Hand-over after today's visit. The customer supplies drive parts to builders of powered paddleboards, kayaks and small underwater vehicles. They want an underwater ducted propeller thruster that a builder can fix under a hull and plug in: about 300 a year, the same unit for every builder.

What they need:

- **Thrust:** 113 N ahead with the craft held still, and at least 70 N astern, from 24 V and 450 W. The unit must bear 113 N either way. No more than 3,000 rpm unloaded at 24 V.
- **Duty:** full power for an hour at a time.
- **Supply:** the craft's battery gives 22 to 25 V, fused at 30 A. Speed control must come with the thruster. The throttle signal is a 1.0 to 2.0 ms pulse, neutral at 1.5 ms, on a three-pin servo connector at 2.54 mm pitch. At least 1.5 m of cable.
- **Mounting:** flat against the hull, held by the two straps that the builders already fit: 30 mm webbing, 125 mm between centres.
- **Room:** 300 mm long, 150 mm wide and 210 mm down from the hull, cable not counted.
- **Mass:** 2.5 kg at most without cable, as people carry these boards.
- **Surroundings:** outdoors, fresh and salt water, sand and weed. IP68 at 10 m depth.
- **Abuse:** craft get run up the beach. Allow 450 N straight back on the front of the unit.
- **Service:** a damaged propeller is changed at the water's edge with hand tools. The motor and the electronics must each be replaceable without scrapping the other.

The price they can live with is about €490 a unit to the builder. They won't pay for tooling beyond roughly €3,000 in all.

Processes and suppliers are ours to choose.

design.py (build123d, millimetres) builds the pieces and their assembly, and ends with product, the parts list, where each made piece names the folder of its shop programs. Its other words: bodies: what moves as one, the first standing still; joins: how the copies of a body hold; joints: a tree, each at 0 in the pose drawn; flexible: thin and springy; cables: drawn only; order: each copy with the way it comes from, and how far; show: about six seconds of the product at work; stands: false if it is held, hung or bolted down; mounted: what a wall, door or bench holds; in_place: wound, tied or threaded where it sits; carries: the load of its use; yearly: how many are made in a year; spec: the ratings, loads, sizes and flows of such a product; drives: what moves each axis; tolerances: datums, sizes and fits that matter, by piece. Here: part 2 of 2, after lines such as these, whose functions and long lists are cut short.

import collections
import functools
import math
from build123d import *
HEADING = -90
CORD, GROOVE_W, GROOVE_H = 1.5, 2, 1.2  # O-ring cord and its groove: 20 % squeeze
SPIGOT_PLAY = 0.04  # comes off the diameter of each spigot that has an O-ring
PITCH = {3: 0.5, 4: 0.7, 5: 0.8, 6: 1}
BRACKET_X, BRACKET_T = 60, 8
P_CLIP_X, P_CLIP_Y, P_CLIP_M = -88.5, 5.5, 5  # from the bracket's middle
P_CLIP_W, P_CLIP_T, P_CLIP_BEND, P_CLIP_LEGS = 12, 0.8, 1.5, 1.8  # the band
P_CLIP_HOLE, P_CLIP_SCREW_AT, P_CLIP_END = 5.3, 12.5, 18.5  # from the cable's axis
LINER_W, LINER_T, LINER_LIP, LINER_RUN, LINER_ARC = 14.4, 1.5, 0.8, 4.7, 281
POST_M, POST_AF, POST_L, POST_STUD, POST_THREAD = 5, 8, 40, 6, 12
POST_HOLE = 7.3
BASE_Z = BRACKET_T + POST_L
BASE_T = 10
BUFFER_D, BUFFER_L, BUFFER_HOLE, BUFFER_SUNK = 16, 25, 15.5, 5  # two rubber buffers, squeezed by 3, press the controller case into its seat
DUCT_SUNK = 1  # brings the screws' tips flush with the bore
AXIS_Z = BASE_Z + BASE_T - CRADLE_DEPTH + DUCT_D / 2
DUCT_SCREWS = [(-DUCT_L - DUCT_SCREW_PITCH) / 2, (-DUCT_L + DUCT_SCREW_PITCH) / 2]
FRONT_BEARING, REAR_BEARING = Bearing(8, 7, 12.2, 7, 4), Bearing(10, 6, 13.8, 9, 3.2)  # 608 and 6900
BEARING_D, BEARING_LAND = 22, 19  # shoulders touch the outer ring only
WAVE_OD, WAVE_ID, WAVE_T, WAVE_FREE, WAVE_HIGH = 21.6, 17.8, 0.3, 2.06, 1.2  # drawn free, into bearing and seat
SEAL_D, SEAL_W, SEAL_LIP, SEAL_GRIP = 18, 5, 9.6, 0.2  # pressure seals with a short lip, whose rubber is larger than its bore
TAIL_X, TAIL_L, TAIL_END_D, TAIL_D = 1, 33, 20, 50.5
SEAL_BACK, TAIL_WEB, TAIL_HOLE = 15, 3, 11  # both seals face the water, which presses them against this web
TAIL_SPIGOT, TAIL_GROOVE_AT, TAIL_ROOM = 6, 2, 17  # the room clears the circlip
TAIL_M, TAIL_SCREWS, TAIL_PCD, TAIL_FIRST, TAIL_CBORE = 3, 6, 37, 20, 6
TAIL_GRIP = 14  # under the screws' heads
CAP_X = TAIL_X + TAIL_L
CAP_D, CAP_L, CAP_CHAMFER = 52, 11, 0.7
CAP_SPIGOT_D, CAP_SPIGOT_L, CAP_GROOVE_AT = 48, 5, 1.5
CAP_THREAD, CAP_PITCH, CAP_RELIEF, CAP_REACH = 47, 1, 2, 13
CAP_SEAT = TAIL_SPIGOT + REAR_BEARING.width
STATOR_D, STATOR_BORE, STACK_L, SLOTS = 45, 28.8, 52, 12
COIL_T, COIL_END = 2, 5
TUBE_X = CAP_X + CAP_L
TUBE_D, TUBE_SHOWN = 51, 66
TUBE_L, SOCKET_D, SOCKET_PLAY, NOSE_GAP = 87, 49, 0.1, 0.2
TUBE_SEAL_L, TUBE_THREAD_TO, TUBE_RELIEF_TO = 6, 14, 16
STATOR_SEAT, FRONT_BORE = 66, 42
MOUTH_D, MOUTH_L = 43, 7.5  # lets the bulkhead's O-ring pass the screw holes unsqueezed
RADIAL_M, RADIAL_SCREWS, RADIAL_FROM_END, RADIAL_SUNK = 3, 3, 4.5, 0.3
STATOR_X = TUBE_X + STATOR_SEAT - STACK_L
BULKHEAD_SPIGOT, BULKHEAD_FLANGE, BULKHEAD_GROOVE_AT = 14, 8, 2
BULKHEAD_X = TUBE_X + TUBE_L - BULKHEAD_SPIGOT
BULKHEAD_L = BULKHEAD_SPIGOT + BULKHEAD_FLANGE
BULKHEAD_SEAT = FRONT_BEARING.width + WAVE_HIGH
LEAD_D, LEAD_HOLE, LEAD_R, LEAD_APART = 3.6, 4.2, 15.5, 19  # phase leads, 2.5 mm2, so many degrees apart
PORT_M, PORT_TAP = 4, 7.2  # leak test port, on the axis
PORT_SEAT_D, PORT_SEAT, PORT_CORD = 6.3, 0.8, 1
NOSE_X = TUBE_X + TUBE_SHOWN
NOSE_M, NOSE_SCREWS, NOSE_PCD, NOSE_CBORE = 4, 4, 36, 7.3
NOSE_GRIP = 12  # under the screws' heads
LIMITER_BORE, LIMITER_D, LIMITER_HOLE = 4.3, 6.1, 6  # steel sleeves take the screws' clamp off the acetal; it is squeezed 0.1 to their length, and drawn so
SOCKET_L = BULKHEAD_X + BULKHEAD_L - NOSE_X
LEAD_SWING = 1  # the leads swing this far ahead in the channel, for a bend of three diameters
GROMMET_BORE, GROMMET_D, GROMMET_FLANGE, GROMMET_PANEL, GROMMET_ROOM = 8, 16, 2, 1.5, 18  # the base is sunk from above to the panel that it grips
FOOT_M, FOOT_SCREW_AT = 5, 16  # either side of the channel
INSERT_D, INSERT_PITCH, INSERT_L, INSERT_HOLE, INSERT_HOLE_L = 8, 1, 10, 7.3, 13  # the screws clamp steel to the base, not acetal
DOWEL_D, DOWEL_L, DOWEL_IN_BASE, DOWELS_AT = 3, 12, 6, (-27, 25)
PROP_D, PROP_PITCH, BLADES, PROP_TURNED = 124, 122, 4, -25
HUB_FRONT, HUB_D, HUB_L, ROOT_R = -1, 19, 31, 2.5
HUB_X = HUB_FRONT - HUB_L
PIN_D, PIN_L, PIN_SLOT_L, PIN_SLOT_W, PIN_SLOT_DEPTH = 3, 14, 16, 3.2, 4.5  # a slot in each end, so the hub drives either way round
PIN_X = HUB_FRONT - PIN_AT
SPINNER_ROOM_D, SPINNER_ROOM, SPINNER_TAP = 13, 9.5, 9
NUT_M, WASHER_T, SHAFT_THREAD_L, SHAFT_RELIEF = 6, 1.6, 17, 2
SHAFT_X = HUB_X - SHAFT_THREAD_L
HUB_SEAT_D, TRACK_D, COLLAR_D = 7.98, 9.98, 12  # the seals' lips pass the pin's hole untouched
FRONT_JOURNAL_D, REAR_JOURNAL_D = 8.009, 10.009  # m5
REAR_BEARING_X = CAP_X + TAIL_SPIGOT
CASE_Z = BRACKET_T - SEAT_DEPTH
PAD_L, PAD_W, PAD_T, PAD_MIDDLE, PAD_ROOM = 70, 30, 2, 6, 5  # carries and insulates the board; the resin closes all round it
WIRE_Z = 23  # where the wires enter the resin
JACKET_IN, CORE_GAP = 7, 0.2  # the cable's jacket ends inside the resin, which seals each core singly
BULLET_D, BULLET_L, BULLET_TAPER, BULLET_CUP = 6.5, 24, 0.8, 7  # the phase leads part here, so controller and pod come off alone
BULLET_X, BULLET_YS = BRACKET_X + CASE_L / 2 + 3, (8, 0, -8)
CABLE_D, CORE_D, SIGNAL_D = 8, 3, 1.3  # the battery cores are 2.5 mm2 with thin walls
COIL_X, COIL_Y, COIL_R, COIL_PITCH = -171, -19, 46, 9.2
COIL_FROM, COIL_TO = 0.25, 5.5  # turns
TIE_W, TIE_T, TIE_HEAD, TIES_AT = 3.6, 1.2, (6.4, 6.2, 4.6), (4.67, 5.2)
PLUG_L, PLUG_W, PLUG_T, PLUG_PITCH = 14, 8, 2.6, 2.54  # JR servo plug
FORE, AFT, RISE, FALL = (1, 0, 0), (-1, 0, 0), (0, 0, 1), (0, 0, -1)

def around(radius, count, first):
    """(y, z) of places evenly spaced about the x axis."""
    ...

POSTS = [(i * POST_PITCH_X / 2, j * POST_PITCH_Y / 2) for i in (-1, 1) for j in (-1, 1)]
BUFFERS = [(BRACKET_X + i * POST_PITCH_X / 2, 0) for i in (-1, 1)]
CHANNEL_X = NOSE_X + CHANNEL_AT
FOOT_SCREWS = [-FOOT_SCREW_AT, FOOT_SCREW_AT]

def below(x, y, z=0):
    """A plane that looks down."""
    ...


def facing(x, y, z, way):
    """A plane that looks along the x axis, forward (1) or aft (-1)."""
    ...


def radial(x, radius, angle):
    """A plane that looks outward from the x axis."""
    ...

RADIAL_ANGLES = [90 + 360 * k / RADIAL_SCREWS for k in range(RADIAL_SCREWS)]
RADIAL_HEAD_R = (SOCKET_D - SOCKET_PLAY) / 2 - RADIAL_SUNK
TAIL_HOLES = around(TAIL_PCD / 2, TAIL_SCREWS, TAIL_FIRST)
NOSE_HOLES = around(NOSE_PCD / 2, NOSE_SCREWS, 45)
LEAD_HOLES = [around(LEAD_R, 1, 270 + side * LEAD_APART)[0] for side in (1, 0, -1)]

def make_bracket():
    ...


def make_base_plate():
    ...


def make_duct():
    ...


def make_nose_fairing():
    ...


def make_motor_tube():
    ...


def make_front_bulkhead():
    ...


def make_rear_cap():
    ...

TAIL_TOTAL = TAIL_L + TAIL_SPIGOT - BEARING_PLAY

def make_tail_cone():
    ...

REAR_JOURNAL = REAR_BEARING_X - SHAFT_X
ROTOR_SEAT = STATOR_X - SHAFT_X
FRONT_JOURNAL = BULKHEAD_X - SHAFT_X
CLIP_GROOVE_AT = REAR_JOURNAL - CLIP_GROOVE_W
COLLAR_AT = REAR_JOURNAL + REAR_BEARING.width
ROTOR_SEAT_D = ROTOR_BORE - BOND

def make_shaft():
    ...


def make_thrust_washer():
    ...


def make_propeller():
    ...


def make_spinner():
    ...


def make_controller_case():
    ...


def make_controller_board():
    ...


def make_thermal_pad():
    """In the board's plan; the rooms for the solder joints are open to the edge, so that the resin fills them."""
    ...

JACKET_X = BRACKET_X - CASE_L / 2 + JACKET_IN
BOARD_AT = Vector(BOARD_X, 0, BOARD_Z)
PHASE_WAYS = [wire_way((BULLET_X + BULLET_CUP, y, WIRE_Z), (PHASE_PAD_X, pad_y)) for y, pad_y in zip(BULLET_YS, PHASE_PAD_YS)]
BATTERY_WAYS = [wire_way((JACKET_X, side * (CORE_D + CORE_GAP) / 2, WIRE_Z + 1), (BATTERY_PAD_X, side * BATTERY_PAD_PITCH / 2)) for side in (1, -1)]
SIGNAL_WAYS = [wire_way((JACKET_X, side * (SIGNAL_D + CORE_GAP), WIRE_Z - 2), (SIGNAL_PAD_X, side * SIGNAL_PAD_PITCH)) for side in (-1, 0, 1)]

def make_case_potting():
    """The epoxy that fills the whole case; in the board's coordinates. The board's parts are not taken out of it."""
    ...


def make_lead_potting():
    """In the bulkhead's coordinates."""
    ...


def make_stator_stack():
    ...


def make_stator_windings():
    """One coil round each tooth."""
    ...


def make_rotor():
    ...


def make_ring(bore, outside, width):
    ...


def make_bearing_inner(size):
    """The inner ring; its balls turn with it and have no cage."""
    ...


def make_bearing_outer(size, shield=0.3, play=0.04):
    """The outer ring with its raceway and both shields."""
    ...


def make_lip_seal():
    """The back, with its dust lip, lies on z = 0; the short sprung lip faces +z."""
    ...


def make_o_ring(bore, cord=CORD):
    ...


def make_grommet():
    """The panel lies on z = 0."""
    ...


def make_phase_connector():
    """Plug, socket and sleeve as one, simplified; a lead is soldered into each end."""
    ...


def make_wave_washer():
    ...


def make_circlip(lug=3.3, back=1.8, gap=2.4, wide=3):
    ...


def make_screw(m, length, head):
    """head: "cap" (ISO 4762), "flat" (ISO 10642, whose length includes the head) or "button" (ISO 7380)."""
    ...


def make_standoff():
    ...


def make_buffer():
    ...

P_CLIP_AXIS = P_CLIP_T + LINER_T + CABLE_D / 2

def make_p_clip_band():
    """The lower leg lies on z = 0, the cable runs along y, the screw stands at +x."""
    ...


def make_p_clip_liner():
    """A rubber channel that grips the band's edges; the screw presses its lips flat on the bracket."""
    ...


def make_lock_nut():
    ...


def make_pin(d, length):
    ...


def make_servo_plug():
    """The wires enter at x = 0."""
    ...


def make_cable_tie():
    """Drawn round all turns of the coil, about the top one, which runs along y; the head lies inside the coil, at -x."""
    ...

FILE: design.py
def coiled(turns):
    """A point of the coil and the cable's heading there."""
    a = 2 * math.pi * turns
    point = (COIL_X + COIL_R * math.cos(a), COIL_Y + COIL_R * math.sin(a), CABLE_D / 2 + COIL_PITCH * (turns - COIL_FROM))
    return point, (-math.sin(a), math.cos(a), COIL_PITCH / (2 * math.pi * COIL_R))


def headed(v):
    """A point or direction of the layout, as the product stands."""
    return [round(c, 4) for c in Vector(v).rotate(Axis.Z, HEADING)]


def cable(d, colour, *through):
    return {"d": d, "finish": colour, "through": [["frame", headed(point), headed(way)] for point, way in through]}


JACKET_END, JACKET_WAY = Vector(-205, -49, 54), (0.55, -1, 0)
PLUG_AT = Plane((-172, -120, 7), x_dir=(2, -2, -1), z_dir=(1, -1, 4))


def supply_cable():
    """The jacket; its five cores are drawn only where they leave it."""
    coil = [coiled(COIL_FROM + k / 8) for k in range(round(8 * (COIL_TO - COIL_FROM)) + 1)]
    clipped = [((BRACKET_X + P_CLIP_X + side * LINER_W / 2, P_CLIP_Y, BRACKET_T + P_CLIP_AXIS), AFT) for side in (1, -1)]
    return cable(CABLE_D, "glossy black plastic", ((JACKET_X, 0, WIRE_Z), AFT), ((JACKET_X - JACKET_IN, 0, WIRE_Z), AFT), *clipped,
                 ((-89, 20, 12), (-1, 0.33, -0.08)), ((-123, 28, 7), (-1, 0.1, -0.13)), *coil, (JACKET_END, JACKET_WAY))


def motor_lead(hole, place, bullet_y):
    """From the windings through its hole in the bulkhead, down the pylon and through its place in the grommet to its connector."""
    (y, z), (ahead, across), front, end = hole, place, BULKHEAD_X + BULKHEAD_L, BULLET_X + BULLET_L
    x = CHANNEL_X + ahead
    bend = x + LEAD_SWING - front
    return cable(LEAD_D, "black plastic", ((STATOR_X + STACK_L + COIL_END - 1, y, AXIS_Z + z), FORE), ((front, y, AXIS_Z + z), FORE),
                 ((front + bend, across, AXIS_Z + z - bend), FALL), ((x, across, BASE_Z + BASE_T), FALL), ((x, across, BASE_Z - GROMMET_FLANGE), FALL),
                 ((end, bullet_y, WIRE_Z), AFT), ((end - BULLET_CUP, bullet_y, WIRE_Z), AFT))


LEAD_BUNDLE = [around(LEAD_D / math.sqrt(3), 1, angle)[0] for angle in (60, 180, 300)]  # the three leads fill the grommet
SIGNAL_COLOURS = ("#f2b01e plastic", "red plastic", "#8a4a32 plastic")


def servo_lead(side, colour):
    across, pin = PLUG_AT.y_dir * side * SIGNAL_D, PLUG_AT.from_local_coords((2, side * PLUG_PITCH, PLUG_T / 2))
    return cable(SIGNAL_D, colour, (JACKET_END + across - (0, 0, 2), JACKET_WAY), (Vector(-200, -68, 49) + across, (0.3, -0.9, -0.3)),
                 (Vector(-190, -94, 34) + across, (0.4, -0.7, -0.6)), (pin, PLUG_AT.x_dir))


def battery_lead(side, colour):
    """The bare end of a battery core, folded back over the coil."""
    start = JACKET_END + (1.5 * side, 0, 1)
    return cable(CORE_D, colour, (start, JACKET_WAY), (start + (10, -7, 0), (1, 0, 0)), (start + (19, 2, 2), (0, 1, 0.2)), (start + (17, 18, 9 - 3 * side), (-0.2, 1, 0.3)))


def on_axis(x, way=1, y=0, z=0):
    """The place of a part whose own z lies along the pod."""
    return Location(facing(x, y, AXIS_Z + z, way))


def thread(male, d, pitch, start, end):
    return {"male": male, "d": d, "pitch": pitch, "from": list(start), "to": list(end)}


def tapped(plane, m, depth):
    return thread(False, m, PITCH[m], plane.origin, plane.origin - plane.z_dir * depth)


if __name__ == "__main__":
    lip_seal, standoff, dowel, cable_tie = make_lip_seal(), make_standoff(), make_pin(DOWEL_D, DOWEL_L), make_cable_tie()
    flat_m5, radial_screw, duct_screw, foot_screw = make_screw(5, 16, "flat"), make_screw(3, 8, "flat"), make_screw(4, 12, "flat"), make_screw(5, 20, "flat")
    tail_screw, nose_screw, limiter = make_screw(3, 20, "cap"), make_screw(4, 20, "cap"), make_ring(LIMITER_BORE, LIMITER_D, NOSE_GRIP)
    insert, connector, buffer = make_ring(FOOT_M, INSERT_D, INSERT_L), make_phase_connector(), make_buffer()
    pod, board, p_clip = Pos(0, 0, AXIS_Z), Pos(BOARD_AT), Pos(BRACKET_X + P_CLIP_X, P_CLIP_Y, BRACKET_T) * Rot(0, 0, -90)
    turned = pod * Rot(PROP_TURNED, 0, 0)
    assembly = Compound(children=[
        Pos(BRACKET_X, 0, 0) * make_bracket(),  # Bracket-1
        *[Pos(BRACKET_X + x, y, BRACKET_T) * standoff for x, y in POSTS],  # Standoff
        *[Location(below(BRACKET_X + x, y)) * flat_m5 for x, y in POSTS],  # Bracket screw
        Pos(0, 0, BASE_Z) * make_base_plate(),  # Base plate-1
        *[Pos(x, y, BASE_Z + BUFFER_SUNK) * buffer for x, y in BUFFERS],  # Case buffer
        pod * make_duct(),  # Duct-1
        *[Location(below(x, 0, BASE_Z + DUCT_SUNK)) * duct_screw for x in DUCT_SCREWS],  # Duct screw
        pod * Pos(NOSE_X, 0, 0) * make_nose_fairing(),  # Nose fairing-1
        *[Pos(CHANNEL_X + x, 0, BASE_Z + BASE_T) * insert for x in FOOT_SCREWS],  # Pylon insert
        *[Location(below(CHANNEL_X + x, 0, BASE_Z)) * foot_screw for x in FOOT_SCREWS],  # Pylon screw
        *[Pos(CHANNEL_X + x, 0, BASE_Z + BASE_T - DOWEL_IN_BASE) * dowel for x in DOWELS_AT],  # Pylon dowel
        Pos(CHANNEL_X, 0, BASE_Z) * make_grommet(),  # Lead grommet-1
        *[on_axis(NOSE_X + SOCKET_L, 1, y, z) * limiter for y, z in NOSE_HOLES],  # Nose sleeve
        *[on_axis(NOSE_X + SOCKET_L + NOSE_GRIP, 1, y, z) * nose_screw for y, z in NOSE_HOLES],  # Nose screw
        pod * Pos(TUBE_X, 0, 0) * make_motor_tube(),  # Motor tube-1
        on_axis(STATOR_X) * make_stator_stack(),  # Motor stator-1
        on_axis(STATOR_X) * make_stator_windings(),  # Motor windings-1
        pod * Pos(BULKHEAD_X, 0, 0) * make_front_bulkhead(),  # Front bulkhead-1
        on_axis(BULKHEAD_X + BULKHEAD_GROOVE_AT + GROOVE_W / 2) * make_o_ring(FRONT_BORE - 2 * CORD),  # Bulkhead O-ring-1
        *[pod * Location(radial(TUBE_X + TUBE_L - RADIAL_FROM_END, RADIAL_HEAD_R, a)) * radial_screw for a in RADIAL_ANGLES],  # Bulkhead screw
        pod * Pos(BULKHEAD_X, 0, 0) * make_lead_potting(),  # Lead potting-1
        on_axis(BULKHEAD_X + BULKHEAD_L - PORT_SEAT / 2) * make_o_ring(PORT_M, PORT_CORD),  # Test port O-ring-1
        on_axis(BULKHEAD_X + BULKHEAD_L) * make_screw(PORT_M, 6, "button"),  # Test port screw-1
        on_axis(BULKHEAD_X + FRONT_BEARING.width - (WAVE_FREE - WAVE_HIGH) / 2) * make_wave_washer(),  # Wave washer-1
        on_axis(BULKHEAD_X) * make_bearing_outer(FRONT_BEARING),  # Front bearing outer ring-1
        on_axis(BULKHEAD_X) * make_bearing_inner(FRONT_BEARING),  # Front bearing inner ring-1
        on_axis(REAR_BEARING_X) * make_bearing_outer(REAR_BEARING),  # Rear bearing outer ring-1
        on_axis(REAR_BEARING_X) * make_bearing_inner(REAR_BEARING),  # Rear bearing inner ring-1
        pod * Pos(CAP_X, 0, 0) * make_rear_cap(),  # Rear cap-1
        on_axis(TUBE_X + CAP_GROOVE_AT + GROOVE_W / 2) * make_o_ring(CAP_SPIGOT_D - 2 * CORD),  # Cap O-ring-1
        pod * Pos(TAIL_X, 0, 0) * make_tail_cone(),  # Tail cone-1
        on_axis(CAP_X + TAIL_GROOVE_AT + GROOVE_W / 2) * make_o_ring(BEARING_D - 2 * CORD),  # Tail O-ring-1
        *[on_axis(TAIL_X + SEAL_BACK - k * SEAL_W, -1) * lip_seal for k in range(2)],  # Shaft seal
        *[on_axis(CAP_X - TAIL_GRIP, -1, y, z) * tail_screw for y, z in TAIL_HOLES],  # Tail screw
        turned * Pos(SHAFT_X, 0, 0) * make_shaft(),  # Shaft-1
        on_axis(STATOR_X) * make_rotor(),  # Motor rotor-1
        on_axis(REAR_BEARING_X, -1) * make_circlip(),  # Shaft circlip-1
        pod * Pos(HUB_FRONT, 0, 0) * make_thrust_washer(),  # Thrust washer-1
        turned * Pos(PIN_X, 0, -PIN_L / 2) * make_pin(PIN_D, PIN_L),  # Drive pin-1
        turned * Pos(HUB_X + HUB_L / 2, 0, 0) * make_propeller(),  # Propeller-1
        on_axis(HUB_X, -1) * make_ring(6.4, 12, WASHER_T),  # Propeller washer-1
        on_axis(HUB_X - WASHER_T, -1) * make_lock_nut(),  # Propeller nut-1
        pod * Pos(HUB_X, 0, 0) * make_spinner(),  # Spinner-1
        Pos(BRACKET_X, 0, CASE_Z) * make_controller_case(),  # Controller case-1
        board * make_controller_board(),  # Controller board-1
        board * Pos(0, 0, -PAD_T) * make_thermal_pad(),  # Thermal pad-1
        board * make_case_potting(),  # Case potting-1
        p_clip * make_p_clip_band(),  # Cable clip band-1
        p_clip * make_p_clip_liner(),  # Cable clip liner-1
        p_clip * Pos(P_CLIP_SCREW_AT, 0, P_CLIP_LEGS) * make_screw(P_CLIP_M, 8, "button"),  # Cable clip screw-1
        *[Location(facing(BULLET_X, y, WIRE_Z, 1)) * connector for y in BULLET_YS],  # Phase connector
        Location(PLUG_AT) * make_servo_plug(),  # Servo plug-1
        *[Pos(coiled(turns)[0]) * Rot(0, 0, 360 * turns) * cable_tie for turns in TIES_AT],  # Cable tie
    ])
    assembly.location = Rot(0, 0, HEADING)


def copies(name, count):
    return [f"{name}-{k + 1}" for k in range(count)]


def put(names, way, travel):
    return {"put": [names] if isinstance(names, str) else names, "from": headed(way), "travel": travel}


def made(name, material, finish, **more):
    return {name: {"folder": name.lower().replace(" ", "_"), "material": material, "finish": finish, **more}}


def held(seat, register, *features):
    """A round piece's datums, each as (x, radius), and what is held closer than the general tolerance; sizes hold after anodising."""
    return {"general": "ISO 2768-mK", "datums": [[*seat, 0], [*register, 0]], "features": list(features)}


def fitted(x, d, band, ra):
    """A diameter's ISO 286 band, on its size as drawn."""
    return {"at": [x, d / 2, 0], "size": band, "ra": ra}


def faced(x, d, either_way):
    """A face's distance from the seat."""
    return {"at": [x, d / 2, 0], "place": either_way}


def sealing(groove, d):
    """A spigot for an H8 bore of diameter d, which comes to f7, and the root of its O-ring groove."""
    return fitted(groove - 1, d - SPIGOT_PLAY, "js7", 1.6), fitted(groove + GROOVE_W / 2, d - 2 * GROOVE_H, "h9", 1.6)


ALUMINIUM, BLACK = "aluminium 6061-T6", "#1f1e27 anodised"
MOTOR = "frameless brushless motor 45 x 52, sleeved rotor, bore 10, 12 slots 10 poles, 125 rpm a volt, 24 V 450 W, 1.6 N m in a water-cooled housing"
BEARING_608 = "deep groove ball bearing 8 x 22 x 7, stainless, two shields, clearance C3"
BEARING_6900 = "deep groove ball bearing 10 x 22 x 6, stainless, two shields, clearance C3"
P_CLIP = "P-clip 8 mm, band 12 wide, rubber-lined stainless, M5"
RACES = {"material": "stainless steel 440C", "finish": "bright steel"}
STAINLESS = {"material": "stainless steel A4", "finish": "stainless steel"}
SPRING = {"material": "stainless spring steel 301", "finish": "stainless steel", "flexible": True}
EPOXY = {"material": "epoxy", "finish": "black plastic"}
NITRILE = {"material": "rubber NBR", "finish": "black rubber"}
THRUST = 113  # newtons ahead, the rated load; at 19 A the propeller should just reach it, turning at 1,900 rpm with 1.6 N m

product = {
    "name": "Underwater ducted propeller thruster",
    "yearly": 300,
    "pieces": {
        **made("Bracket", ALUMINIUM, BLACK),
        **made("Base plate", ALUMINIUM, BLACK, threads=[tapped(below(BRACKET_X + x, y), POST_M, POST_HOLE) for x, y in POSTS]),
        **made("Duct", ALUMINIUM, BLACK),
        **made("Nose fairing", "acetal (POM)", "#1f1e27 plastic"),
        **made("Motor tube", ALUMINIUM, "#33313a anodised", threads=[thread(False, CAP_THREAD, CAP_PITCH, (TUBE_SEAL_L, 0, 0), (TUBE_THREAD_TO, 0, 0))]),
        **made("Front bulkhead", ALUMINIUM, BLACK),
        **made("Rear cap", ALUMINIUM, BLACK, threads=[thread(True, CAP_THREAD, CAP_PITCH, (CAP_L + CAP_SPIGOT_L + CAP_RELIEF, 0, 0), (CAP_L + CAP_REACH, 0, 0))]),
        **made("Tail cone", ALUMINIUM, BLACK),
        **made("Shaft", "stainless steel 316", "stainless steel", threads=[thread(True, NUT_M, PITCH[NUT_M], (0, 0, 0), (SHAFT_THREAD_L, 0, 0))]),
        **made("Thrust washer", "stainless steel 316", "stainless steel"),
        **made("Propeller", "aluminium A356", "aluminium"),  # heat treated to T6
        **made("Spinner", ALUMINIUM, "aluminium", threads=[tapped(facing(-SPINNER_ROOM, 0, 0, 1), NUT_M, SPINNER_TAP)]),
        **made("Controller case", "aluminium 6063-T6", "aluminium"),
        **made("Controller board", "FR4", "green"),
        **made("Thermal pad", "silicone", "grey rubber"),
        "Motor stator": {"bought": MOTOR, "material": "laminated silicon steel", "finish": "steel", "grams": 248},
        "Motor windings": {"bought": MOTOR, "material": "copper, varnished", "finish": "copper", "grams": 106},
        "Motor rotor": {"bought": MOTOR, "material": "steel core with neodymium magnets", "finish": "nickel", "grams": 202},
        "Front bearing outer ring": {"bought": BEARING_608, **RACES, "grams": 7},
        "Front bearing inner ring": {"bought": BEARING_608, **RACES, "grams": 5},
        "Rear bearing outer ring": {"bought": BEARING_6900, **RACES, "grams": 5.5},
        "Rear bearing inner ring": {"bought": BEARING_6900, **RACES, "grams": 4},
        "Wave washer": {"bought": "wave spring washer for bearing 608, 21.6 x 17.8 x 0.3, 2.06 free, stainless, 30 N at 1.2", **SPRING, "grams": 0.3},
        "Shaft circlip": {"bought": "shaft circlip DIN 471 10 x 1, groove 9.6 x 1.1, stainless", **SPRING, "grams": 0.4},
        "Nose sleeve": {"bought": "compression limiter for M4, 4.3 x 6.1 x 12, length 0.05 to 0.15 under, stainless", **STAINLESS, "grams": 1.4},
        "Case buffer": {"bought": "solid rubber spacer 16 x 25, EPDM, 60 Shore A", "material": "rubber EPDM", "finish": "black rubber", "grams": 5.8},
        "Cable clip band": {"bought": P_CLIP, **STAINLESS, "grams": 4.9},
        "Cable clip liner": {"bought": P_CLIP, "material": "rubber EPDM", "finish": "black rubber", "grams": 0.9, "flexible": True},
        "Lead grommet": {"bought": "rubber grommet for a 12 mm hole, 12 x 8, 1.5 mm panel", "material": "rubber", "finish": "black rubber", "grams": 0.9, "flexible": True},
        "Shaft seal": {"bought": "pressure rotary shaft seal 10 x 18 x 5, type TCV, 3 bar at 3,000 rpm, nbr, stainless spring", **NITRILE, "grams": 2},
        "Cap O-ring": {"bought": "ORING 45x1.5", **NITRILE},
        "Bulkhead O-ring": {"bought": "ORING 39x1.5", **NITRILE},
        "Tail O-ring": {"bought": "ORING 19x1.5", **NITRILE},
        "Test port O-ring": {"bought": "ORING 4x1", **NITRILE},
        "Standoff": {"bought": "male-female hexagon standoff M5 x 40 + 6, 8 across flats, stainless", **STAINLESS, "grams": 16.5,
                     "threads": [thread(False, POST_M, PITCH[POST_M], (0, 0, 0), (0, 0, POST_THREAD)), thread(True, POST_M, PITCH[POST_M], (0, 0, POST_L), (0, 0, POST_L + POST_STUD))]},
        "Pylon insert": {"bought": "self-tapping threaded insert M5 x 10, outside M8 x 1, stainless", **STAINLESS, "grams": 2,
                         "threads": [thread(True, INSERT_D, -INSERT_PITCH, (0, 0, 0), (0, 0, INSERT_L)), thread(False, FOOT_M, PITCH[FOOT_M], (0, 0, 0), (0, 0, INSERT_L))]},
        # Screws, studs and spinner go in with medium thread lock, which also seals the bare threads from the water; the test port's screw, the cap's thread,
        # the spigots and the propeller's bore, slots and faces are coated with marine grease. Neither is listed under joins
        "Bracket screw": {"bought": "ISO10642 M5x16", **STAINLESS},
        "Pylon screw": {"bought": "ISO10642 M5x20", **STAINLESS},
        "Duct screw": {"bought": "ISO10642 M4x12", **STAINLESS},
        "Cable clip screw": {"bought": "ISO7380 M5x8", **STAINLESS},
        "Bulkhead screw": {"bought": "ISO10642 M3x8", **STAINLESS},
        "Nose screw": {"bought": "ISO4762 M4x20", **STAINLESS},
        "Tail screw": {"bought": "ISO4762 M3x20", **STAINLESS},
        "Test port screw": {"bought": "ISO7380 M4x6", **STAINLESS},
        "Pylon dowel": {"bought": "ISO2338 3x12", **STAINLESS},
        "Drive pin": {"bought": "ISO2338 3x14", **STAINLESS},
        "Propeller washer": {"bought": "ISO7089 M6", **STAINLESS},
        "Propeller nut": {"bought": "ISO7040 M6", **STAINLESS},
        "Lead potting": {"bought": "epoxy potting resin, 0.6 ml", **EPOXY, "grams": 0.9},
        "Case potting": {"bought": "heat-conducting semi-flexible epoxy potting resin, 53 ml", **EPOXY, "grams": 80},
        "Phase connector": {"bought": "bullet connector pair 4 mm, 60 A, sealed in adhesive-lined heat-shrink sleeve", "material": "brass", "finish": "black plastic", "grams": 2.2},
        "Servo plug": {"bought": "JR servo plug, 3 pins at 2.54, keyed", "material": "nylon", "finish": "black plastic", "grams": 0.4},
        "Cable tie": {"bought": "cable tie 3.6 x 200, nylon, 180 N", "material": "pa66", "finish": "natural white nylon", "grams": 0.8, "flexible": True},
    },
    "bodies": {
        "frame": ["Bracket-1"],
        "rotor": ["Shaft-1", "Motor rotor-1", "Front bearing inner ring-1", "Rear bearing inner ring-1", "Shaft circlip-1", "Thrust washer-1", "Drive pin-1", "Propeller-1",
                  "Propeller washer-1", "Propeller nut-1", "Spinner-1"],
    },
    "joins": [
        ["Motor stator-1", "Motor tube-1", "glue"],
        ["Motor rotor-1", "Shaft-1", "glue"],
        *[[ring, "Shaft-1", "press"] for ring in ("Front bearing inner ring-1", "Rear bearing inner ring-1")],
        *[[seal, "Tail cone-1", "press"] for seal in copies("Shaft seal", 2)],
        *[[dowel, "Base plate-1", "press"] for dowel in copies("Pylon dowel", 2)],  # m6 in H7 is only a light drive fit, and the pylon shuts them in
        *[[sleeve, "Nose fairing-1", "press"] for sleeve in copies("Nose sleeve", NOSE_SCREWS)],
        *[[buffer, "Base plate-1", "press"] for buffer in copies("Case buffer", 2)],
        ["Lead potting-1", "Front bulkhead-1", "glue"],
        *[["Case potting-1", other, "glue"] for other in ("Controller case-1", "Controller board-1")],
        *[["Thermal pad-1", other, "glue"] for other in ("Controller board-1", "Controller case-1")],  # self-adhesive on both faces
    ],
    "joints": [{"name": "propeller", "type": "hinge", "on": "frame", "moves": "rotor", "at": headed((STATOR_X, 0, AXIS_Z)), "axis": headed(FORE)}],
    "drives": [{"joint": "propeller", "by": ["Motor stator-1", "Motor rotor-1"], "rated": 1.6, "peak": 2.4, "speed": 18000, "brake": False}],  # the speed is without load
    # Rails: 24 V 19 A from the craft's battery, fused there at 30 A, over two 2.5 mm2 cores to J1; 12 V 0.15 A from converter U2,
    # for the gate drivers; 5 V 0.12 A from regulator U3, for microcontroller, current amplifier and the receiver on the servo plug.
    # Motor: 22 A (32 A peak) from three half bridges (Q1 to Q6), over 2.5 mm2 leads from J3 to J5 and the three phase connectors.
    # The shunt lies in the bridges' common return, so it reads the motor's own current; at 32 A comparator U8 shuts all three drivers off, whatever U1 does.
    # No brake or encoder: U1 reads the idle phase's voltage. Throttle: 1 to 2 ms pulses from the servo plug to J2; the kill switch is the craft's.
    # U1's firmware must hold the motor to 22 A and the supply to 19 A, and stop at a stall, at neutral or a lost pulse; it is not written here
    "cables": [
        supply_cable(),
        *[cable(CORE_D, colour, *way) for way, colour in zip(BATTERY_WAYS, ("red plastic", "black plastic"))],
        battery_lead(-1, "red plastic"), battery_lead(1, "black plastic"),
        *[cable(SIGNAL_D, colour, *way) for way, colour in zip(SIGNAL_WAYS, SIGNAL_COLOURS)],
        *[servo_lead(side, colour) for side, colour in zip((-1, 0, 1), SIGNAL_COLOURS)],
        *[motor_lead(*lead) for lead in zip(LEAD_HOLES, LEAD_BUNDLE, BULLET_YS)],
        *[cable(LEAD_D, "black plastic", *way) for way in PHASE_WAYS],
    ],
    "order": [
        {"group": "bulkhead", "steps": [{"put": ["Front bulkhead-1"]}, put("Bulkhead O-ring-1", AFT, 8), put("Wave washer-1", AFT, 12)]},  # grease holds the washer in its seat
        {"group": "cap", "steps": [{"put": ["Rear cap-1"]}, put("Cap O-ring-1", FORE, 16), put(["Rear bearing inner ring-1", "Rear bearing outer ring-1"], AFT, 15)]},
        {"group": "rotor", "steps": [
            {"put": ["Shaft-1"]},
            put("Motor rotor-1", FORE, 70),
            put(["Front bearing inner ring-1", "Front bearing outer ring-1"], FORE, 12),
            put("@cap", AFT, 115),  # pressed on by a sleeve on the bearing's inner ring
            put("Shaft circlip-1", AFT, 95)]},
        {"group": "tail", "steps": [{"put": ["Tail cone-1"]}, put("Shaft seal-1", AFT, 20), put("Shaft seal-2", AFT, 15), put("Tail O-ring-1", FORE, 8)]},  # the grease between the seals is not drawn

        {"group": "pod", "steps": [
            {"put": ["Motor tube-1"]},
            put(["Motor stator-1", "Motor windings-1"], AFT, 75),
            put("@rotor", AFT, 90),  # guided between centres through the open tube; the cap is screwed home by a pin spanner in its tapped holes
            put("@bulkhead", FORE, 18),
            *[put(screw, radial(0, 1, a).z_dir, 12) for screw, a in zip(copies("Bulkhead screw", RADIAL_SCREWS), RADIAL_ANGLES)],
            {"put": ["Lead potting-1"], "in_place": "poured"},
            put("@tail", AFT, 95),
            put(copies("Tail screw", TAIL_SCREWS), AFT, 45),
            put("Test port O-ring-1", FORE, 6),
            put("Test port screw-1", FORE, 12),
            put("Thrust washer-1", AFT, 58),
            put("Drive pin-1", radial(0, 1, 90 + PROP_TURNED).z_dir, 16),  # a push fit; the hub's slot shuts it in
            put("Propeller-1", AFT, 55),
            put("Propeller washer-1", AFT, 22),
            put("Propeller nut-1", AFT, 22),  # 3 N m
            put("Spinner-1", AFT, 22)]},
        {"group": "head", "steps": [
            {"put": ["Nose fairing-1"]},
            put(copies("Pylon insert", 2), FALL, 14),
            put(copies("Nose sleeve", NOSE_SCREWS), AFT, 45),
            put("@pod", AFT, 35),
            put(copies("Nose screw", NOSE_SCREWS), FORE, 65)]},  # 1.5 N m
        {"group": "deck", "steps": [
            {"put": ["Base plate-1"]},
            put(copies("Pylon dowel", 2), RISE, 12),
            put("Lead grommet-1", FALL, 15),
            put("@head", RISE, 20),
            put(copies("Pylon screw", 2), FALL, 30),
            put("Duct-1", AFT, 70),
            put(copies("Duct screw", 2), FALL, 16),
            put(copies("Case buffer", 2), FALL, 10),
            put(copies("Standoff", 4), FALL, 12)]},
        {"group": "board", "steps": [{"put": ["Controller board-1"]}, put("Thermal pad-1", FALL, 8)]},  # wired, programmed and run on a motor before it is potted
        {"group": "controller", "steps": [
            {"put": ["Controller case-1"]},
            {"put": ["@board"], "path": [headed(RISE), headed((-100, 0, 0))]},  # slid in clear of the floor against a depth gauge, then pressed down
            {"put": ["Case potting-1"], "in_place": "poured"}]},  # in one pour under vacuum, into the open rear; the front end stands in a silicone cup that is slit for the leads
        {"put": ["Bracket-1"]},
        put("@controller", RISE, 15),
        put(["Cable clip band-1", "Cable clip liner-1"], RISE, 15),
        put("Cable clip screw-1", RISE, 15),
        put("@deck", RISE, 40),
        put(copies("Bracket screw", 4), FALL, 20),
        put(copies("Phase connector", 3), FORE, 10),  # each half is soldered to its lead beforehand, and the sleeves are shrunk on here
        put("Servo plug-1", PLUG_AT.x_dir * -1, 20),
        {"put": copies("Cable tie", 2), "in_place": "tied"},
    ],
    "show": [
        {"move": {"propeller": -90}, "seconds": 1},
        {"move": {"propeller": -1530}, "seconds": 3, "steady": True},
        {"move": {"propeller": -810}, "seconds": 2},
    ],
    "tolerances": {
        "Rear cap": held((CAP_L, CAP_SPIGOT_D / 2 + 1), (CAP_L + 1, (CAP_SPIGOT_D - SPIGOT_PLAY) / 2), *sealing(CAP_L + CAP_GROOVE_AT, CAP_SPIGOT_D),
                         fitted(CAP_SEAT - 1, BEARING_D, "H7", 0.8), faced(CAP_SEAT, BEARING_LAND + 1, 0.03), faced(0, BEARING_D + 4, 0.03)),
        "Front bulkhead": held((BULKHEAD_SPIGOT, MOUTH_D / 2 + 1), (1, (FRONT_BORE - SPIGOT_PLAY) / 2), *sealing(BULKHEAD_GROOVE_AT, FRONT_BORE),
                               fitted(BULKHEAD_SEAT - 1, BEARING_D, "H7", 0.8), faced(BULKHEAD_SEAT, BEARING_LAND, 0.05)),
        "Tail cone": held((TAIL_L, BEARING_D / 2 + 1), (TAIL_L + 1, (BEARING_D - SPIGOT_PLAY) / 2), *sealing(TAIL_L + TAIL_GROOVE_AT, BEARING_D),
                          fitted(SEAL_BACK - 1, SEAL_D, "H8", 1.6), faced(TAIL_TOTAL, BEARING_LAND, 0.03)),
        "Motor tube": held((0, TUBE_D / 2 - 0.5), (TUBE_SEAL_L - 1, CAP_SPIGOT_D / 2), fitted(TUBE_SEAL_L - 1, CAP_SPIGOT_D, "H8", 0.8), fitted(STATOR_SEAT - 1, STATOR_D, "H8", 1.6),
                           fitted(TUBE_L - MOUTH_L - 3, FRONT_BORE, "H8", 0.8), faced(TUBE_L, MOUTH_D + 3, 0.05)),
        "Nose fairing": held((SOCKET_L, SOCKET_D / 2 - 1), (SOCKET_L / 2, SOCKET_D / 2),
                             *[{"at": [SOCKET_L + NOSE_GRIP, y, z + (LIMITER_HOLE + NOSE_CBORE) / 4], "place": 0.05} for y, z in NOSE_HOLES]),
        "Shaft": held((COLLAR_AT, COLLAR_D / 2 - 0.5), (REAR_JOURNAL + 1, REAR_JOURNAL_D / 2), fitted(SHAFT_THREAD_L + 10, HUB_SEAT_D, "js7", 0.8), fitted(CLIP_GROOVE_AT - 1, TRACK_D, "js7", 0.4),
                      fitted(REAR_JOURNAL + 1, REAR_JOURNAL_D, "js5", 0.4), fitted(ROTOR_SEAT + 1, ROTOR_SEAT_D, "h7", 1.6), fitted(FRONT_JOURNAL + 1, FRONT_JOURNAL_D, "js5", 0.4),
                      faced(FRONT_JOURNAL, FRONT_JOURNAL_D + 0.5, 0.05)),
    },
    "carries": [{"on": ["Propeller-1"], "newtons": THRUST, "way": headed(FORE)}],
    "stands": False,
    "mounted": ["Bracket-1"],
    "spec": {
        "grams": 2000,
        "volts": 24, "watts": 450, "ip": 68, "depth_m": 10, "rpm": 3000, "use": "outdoor, wet",
        "loads": [{"on": "Propeller-1", "newtons": THRUST, "way": headed(FORE)}, {"on": "Propeller-1", "newtons": THRUST, "way": headed(AFT)},
                  {"joint": "propeller", "newton_metres": 2.4}, {"on": "Nose fairing-1", "newtons": 450, "way": headed(AFT)}],  # the last is a grounding
    },
}
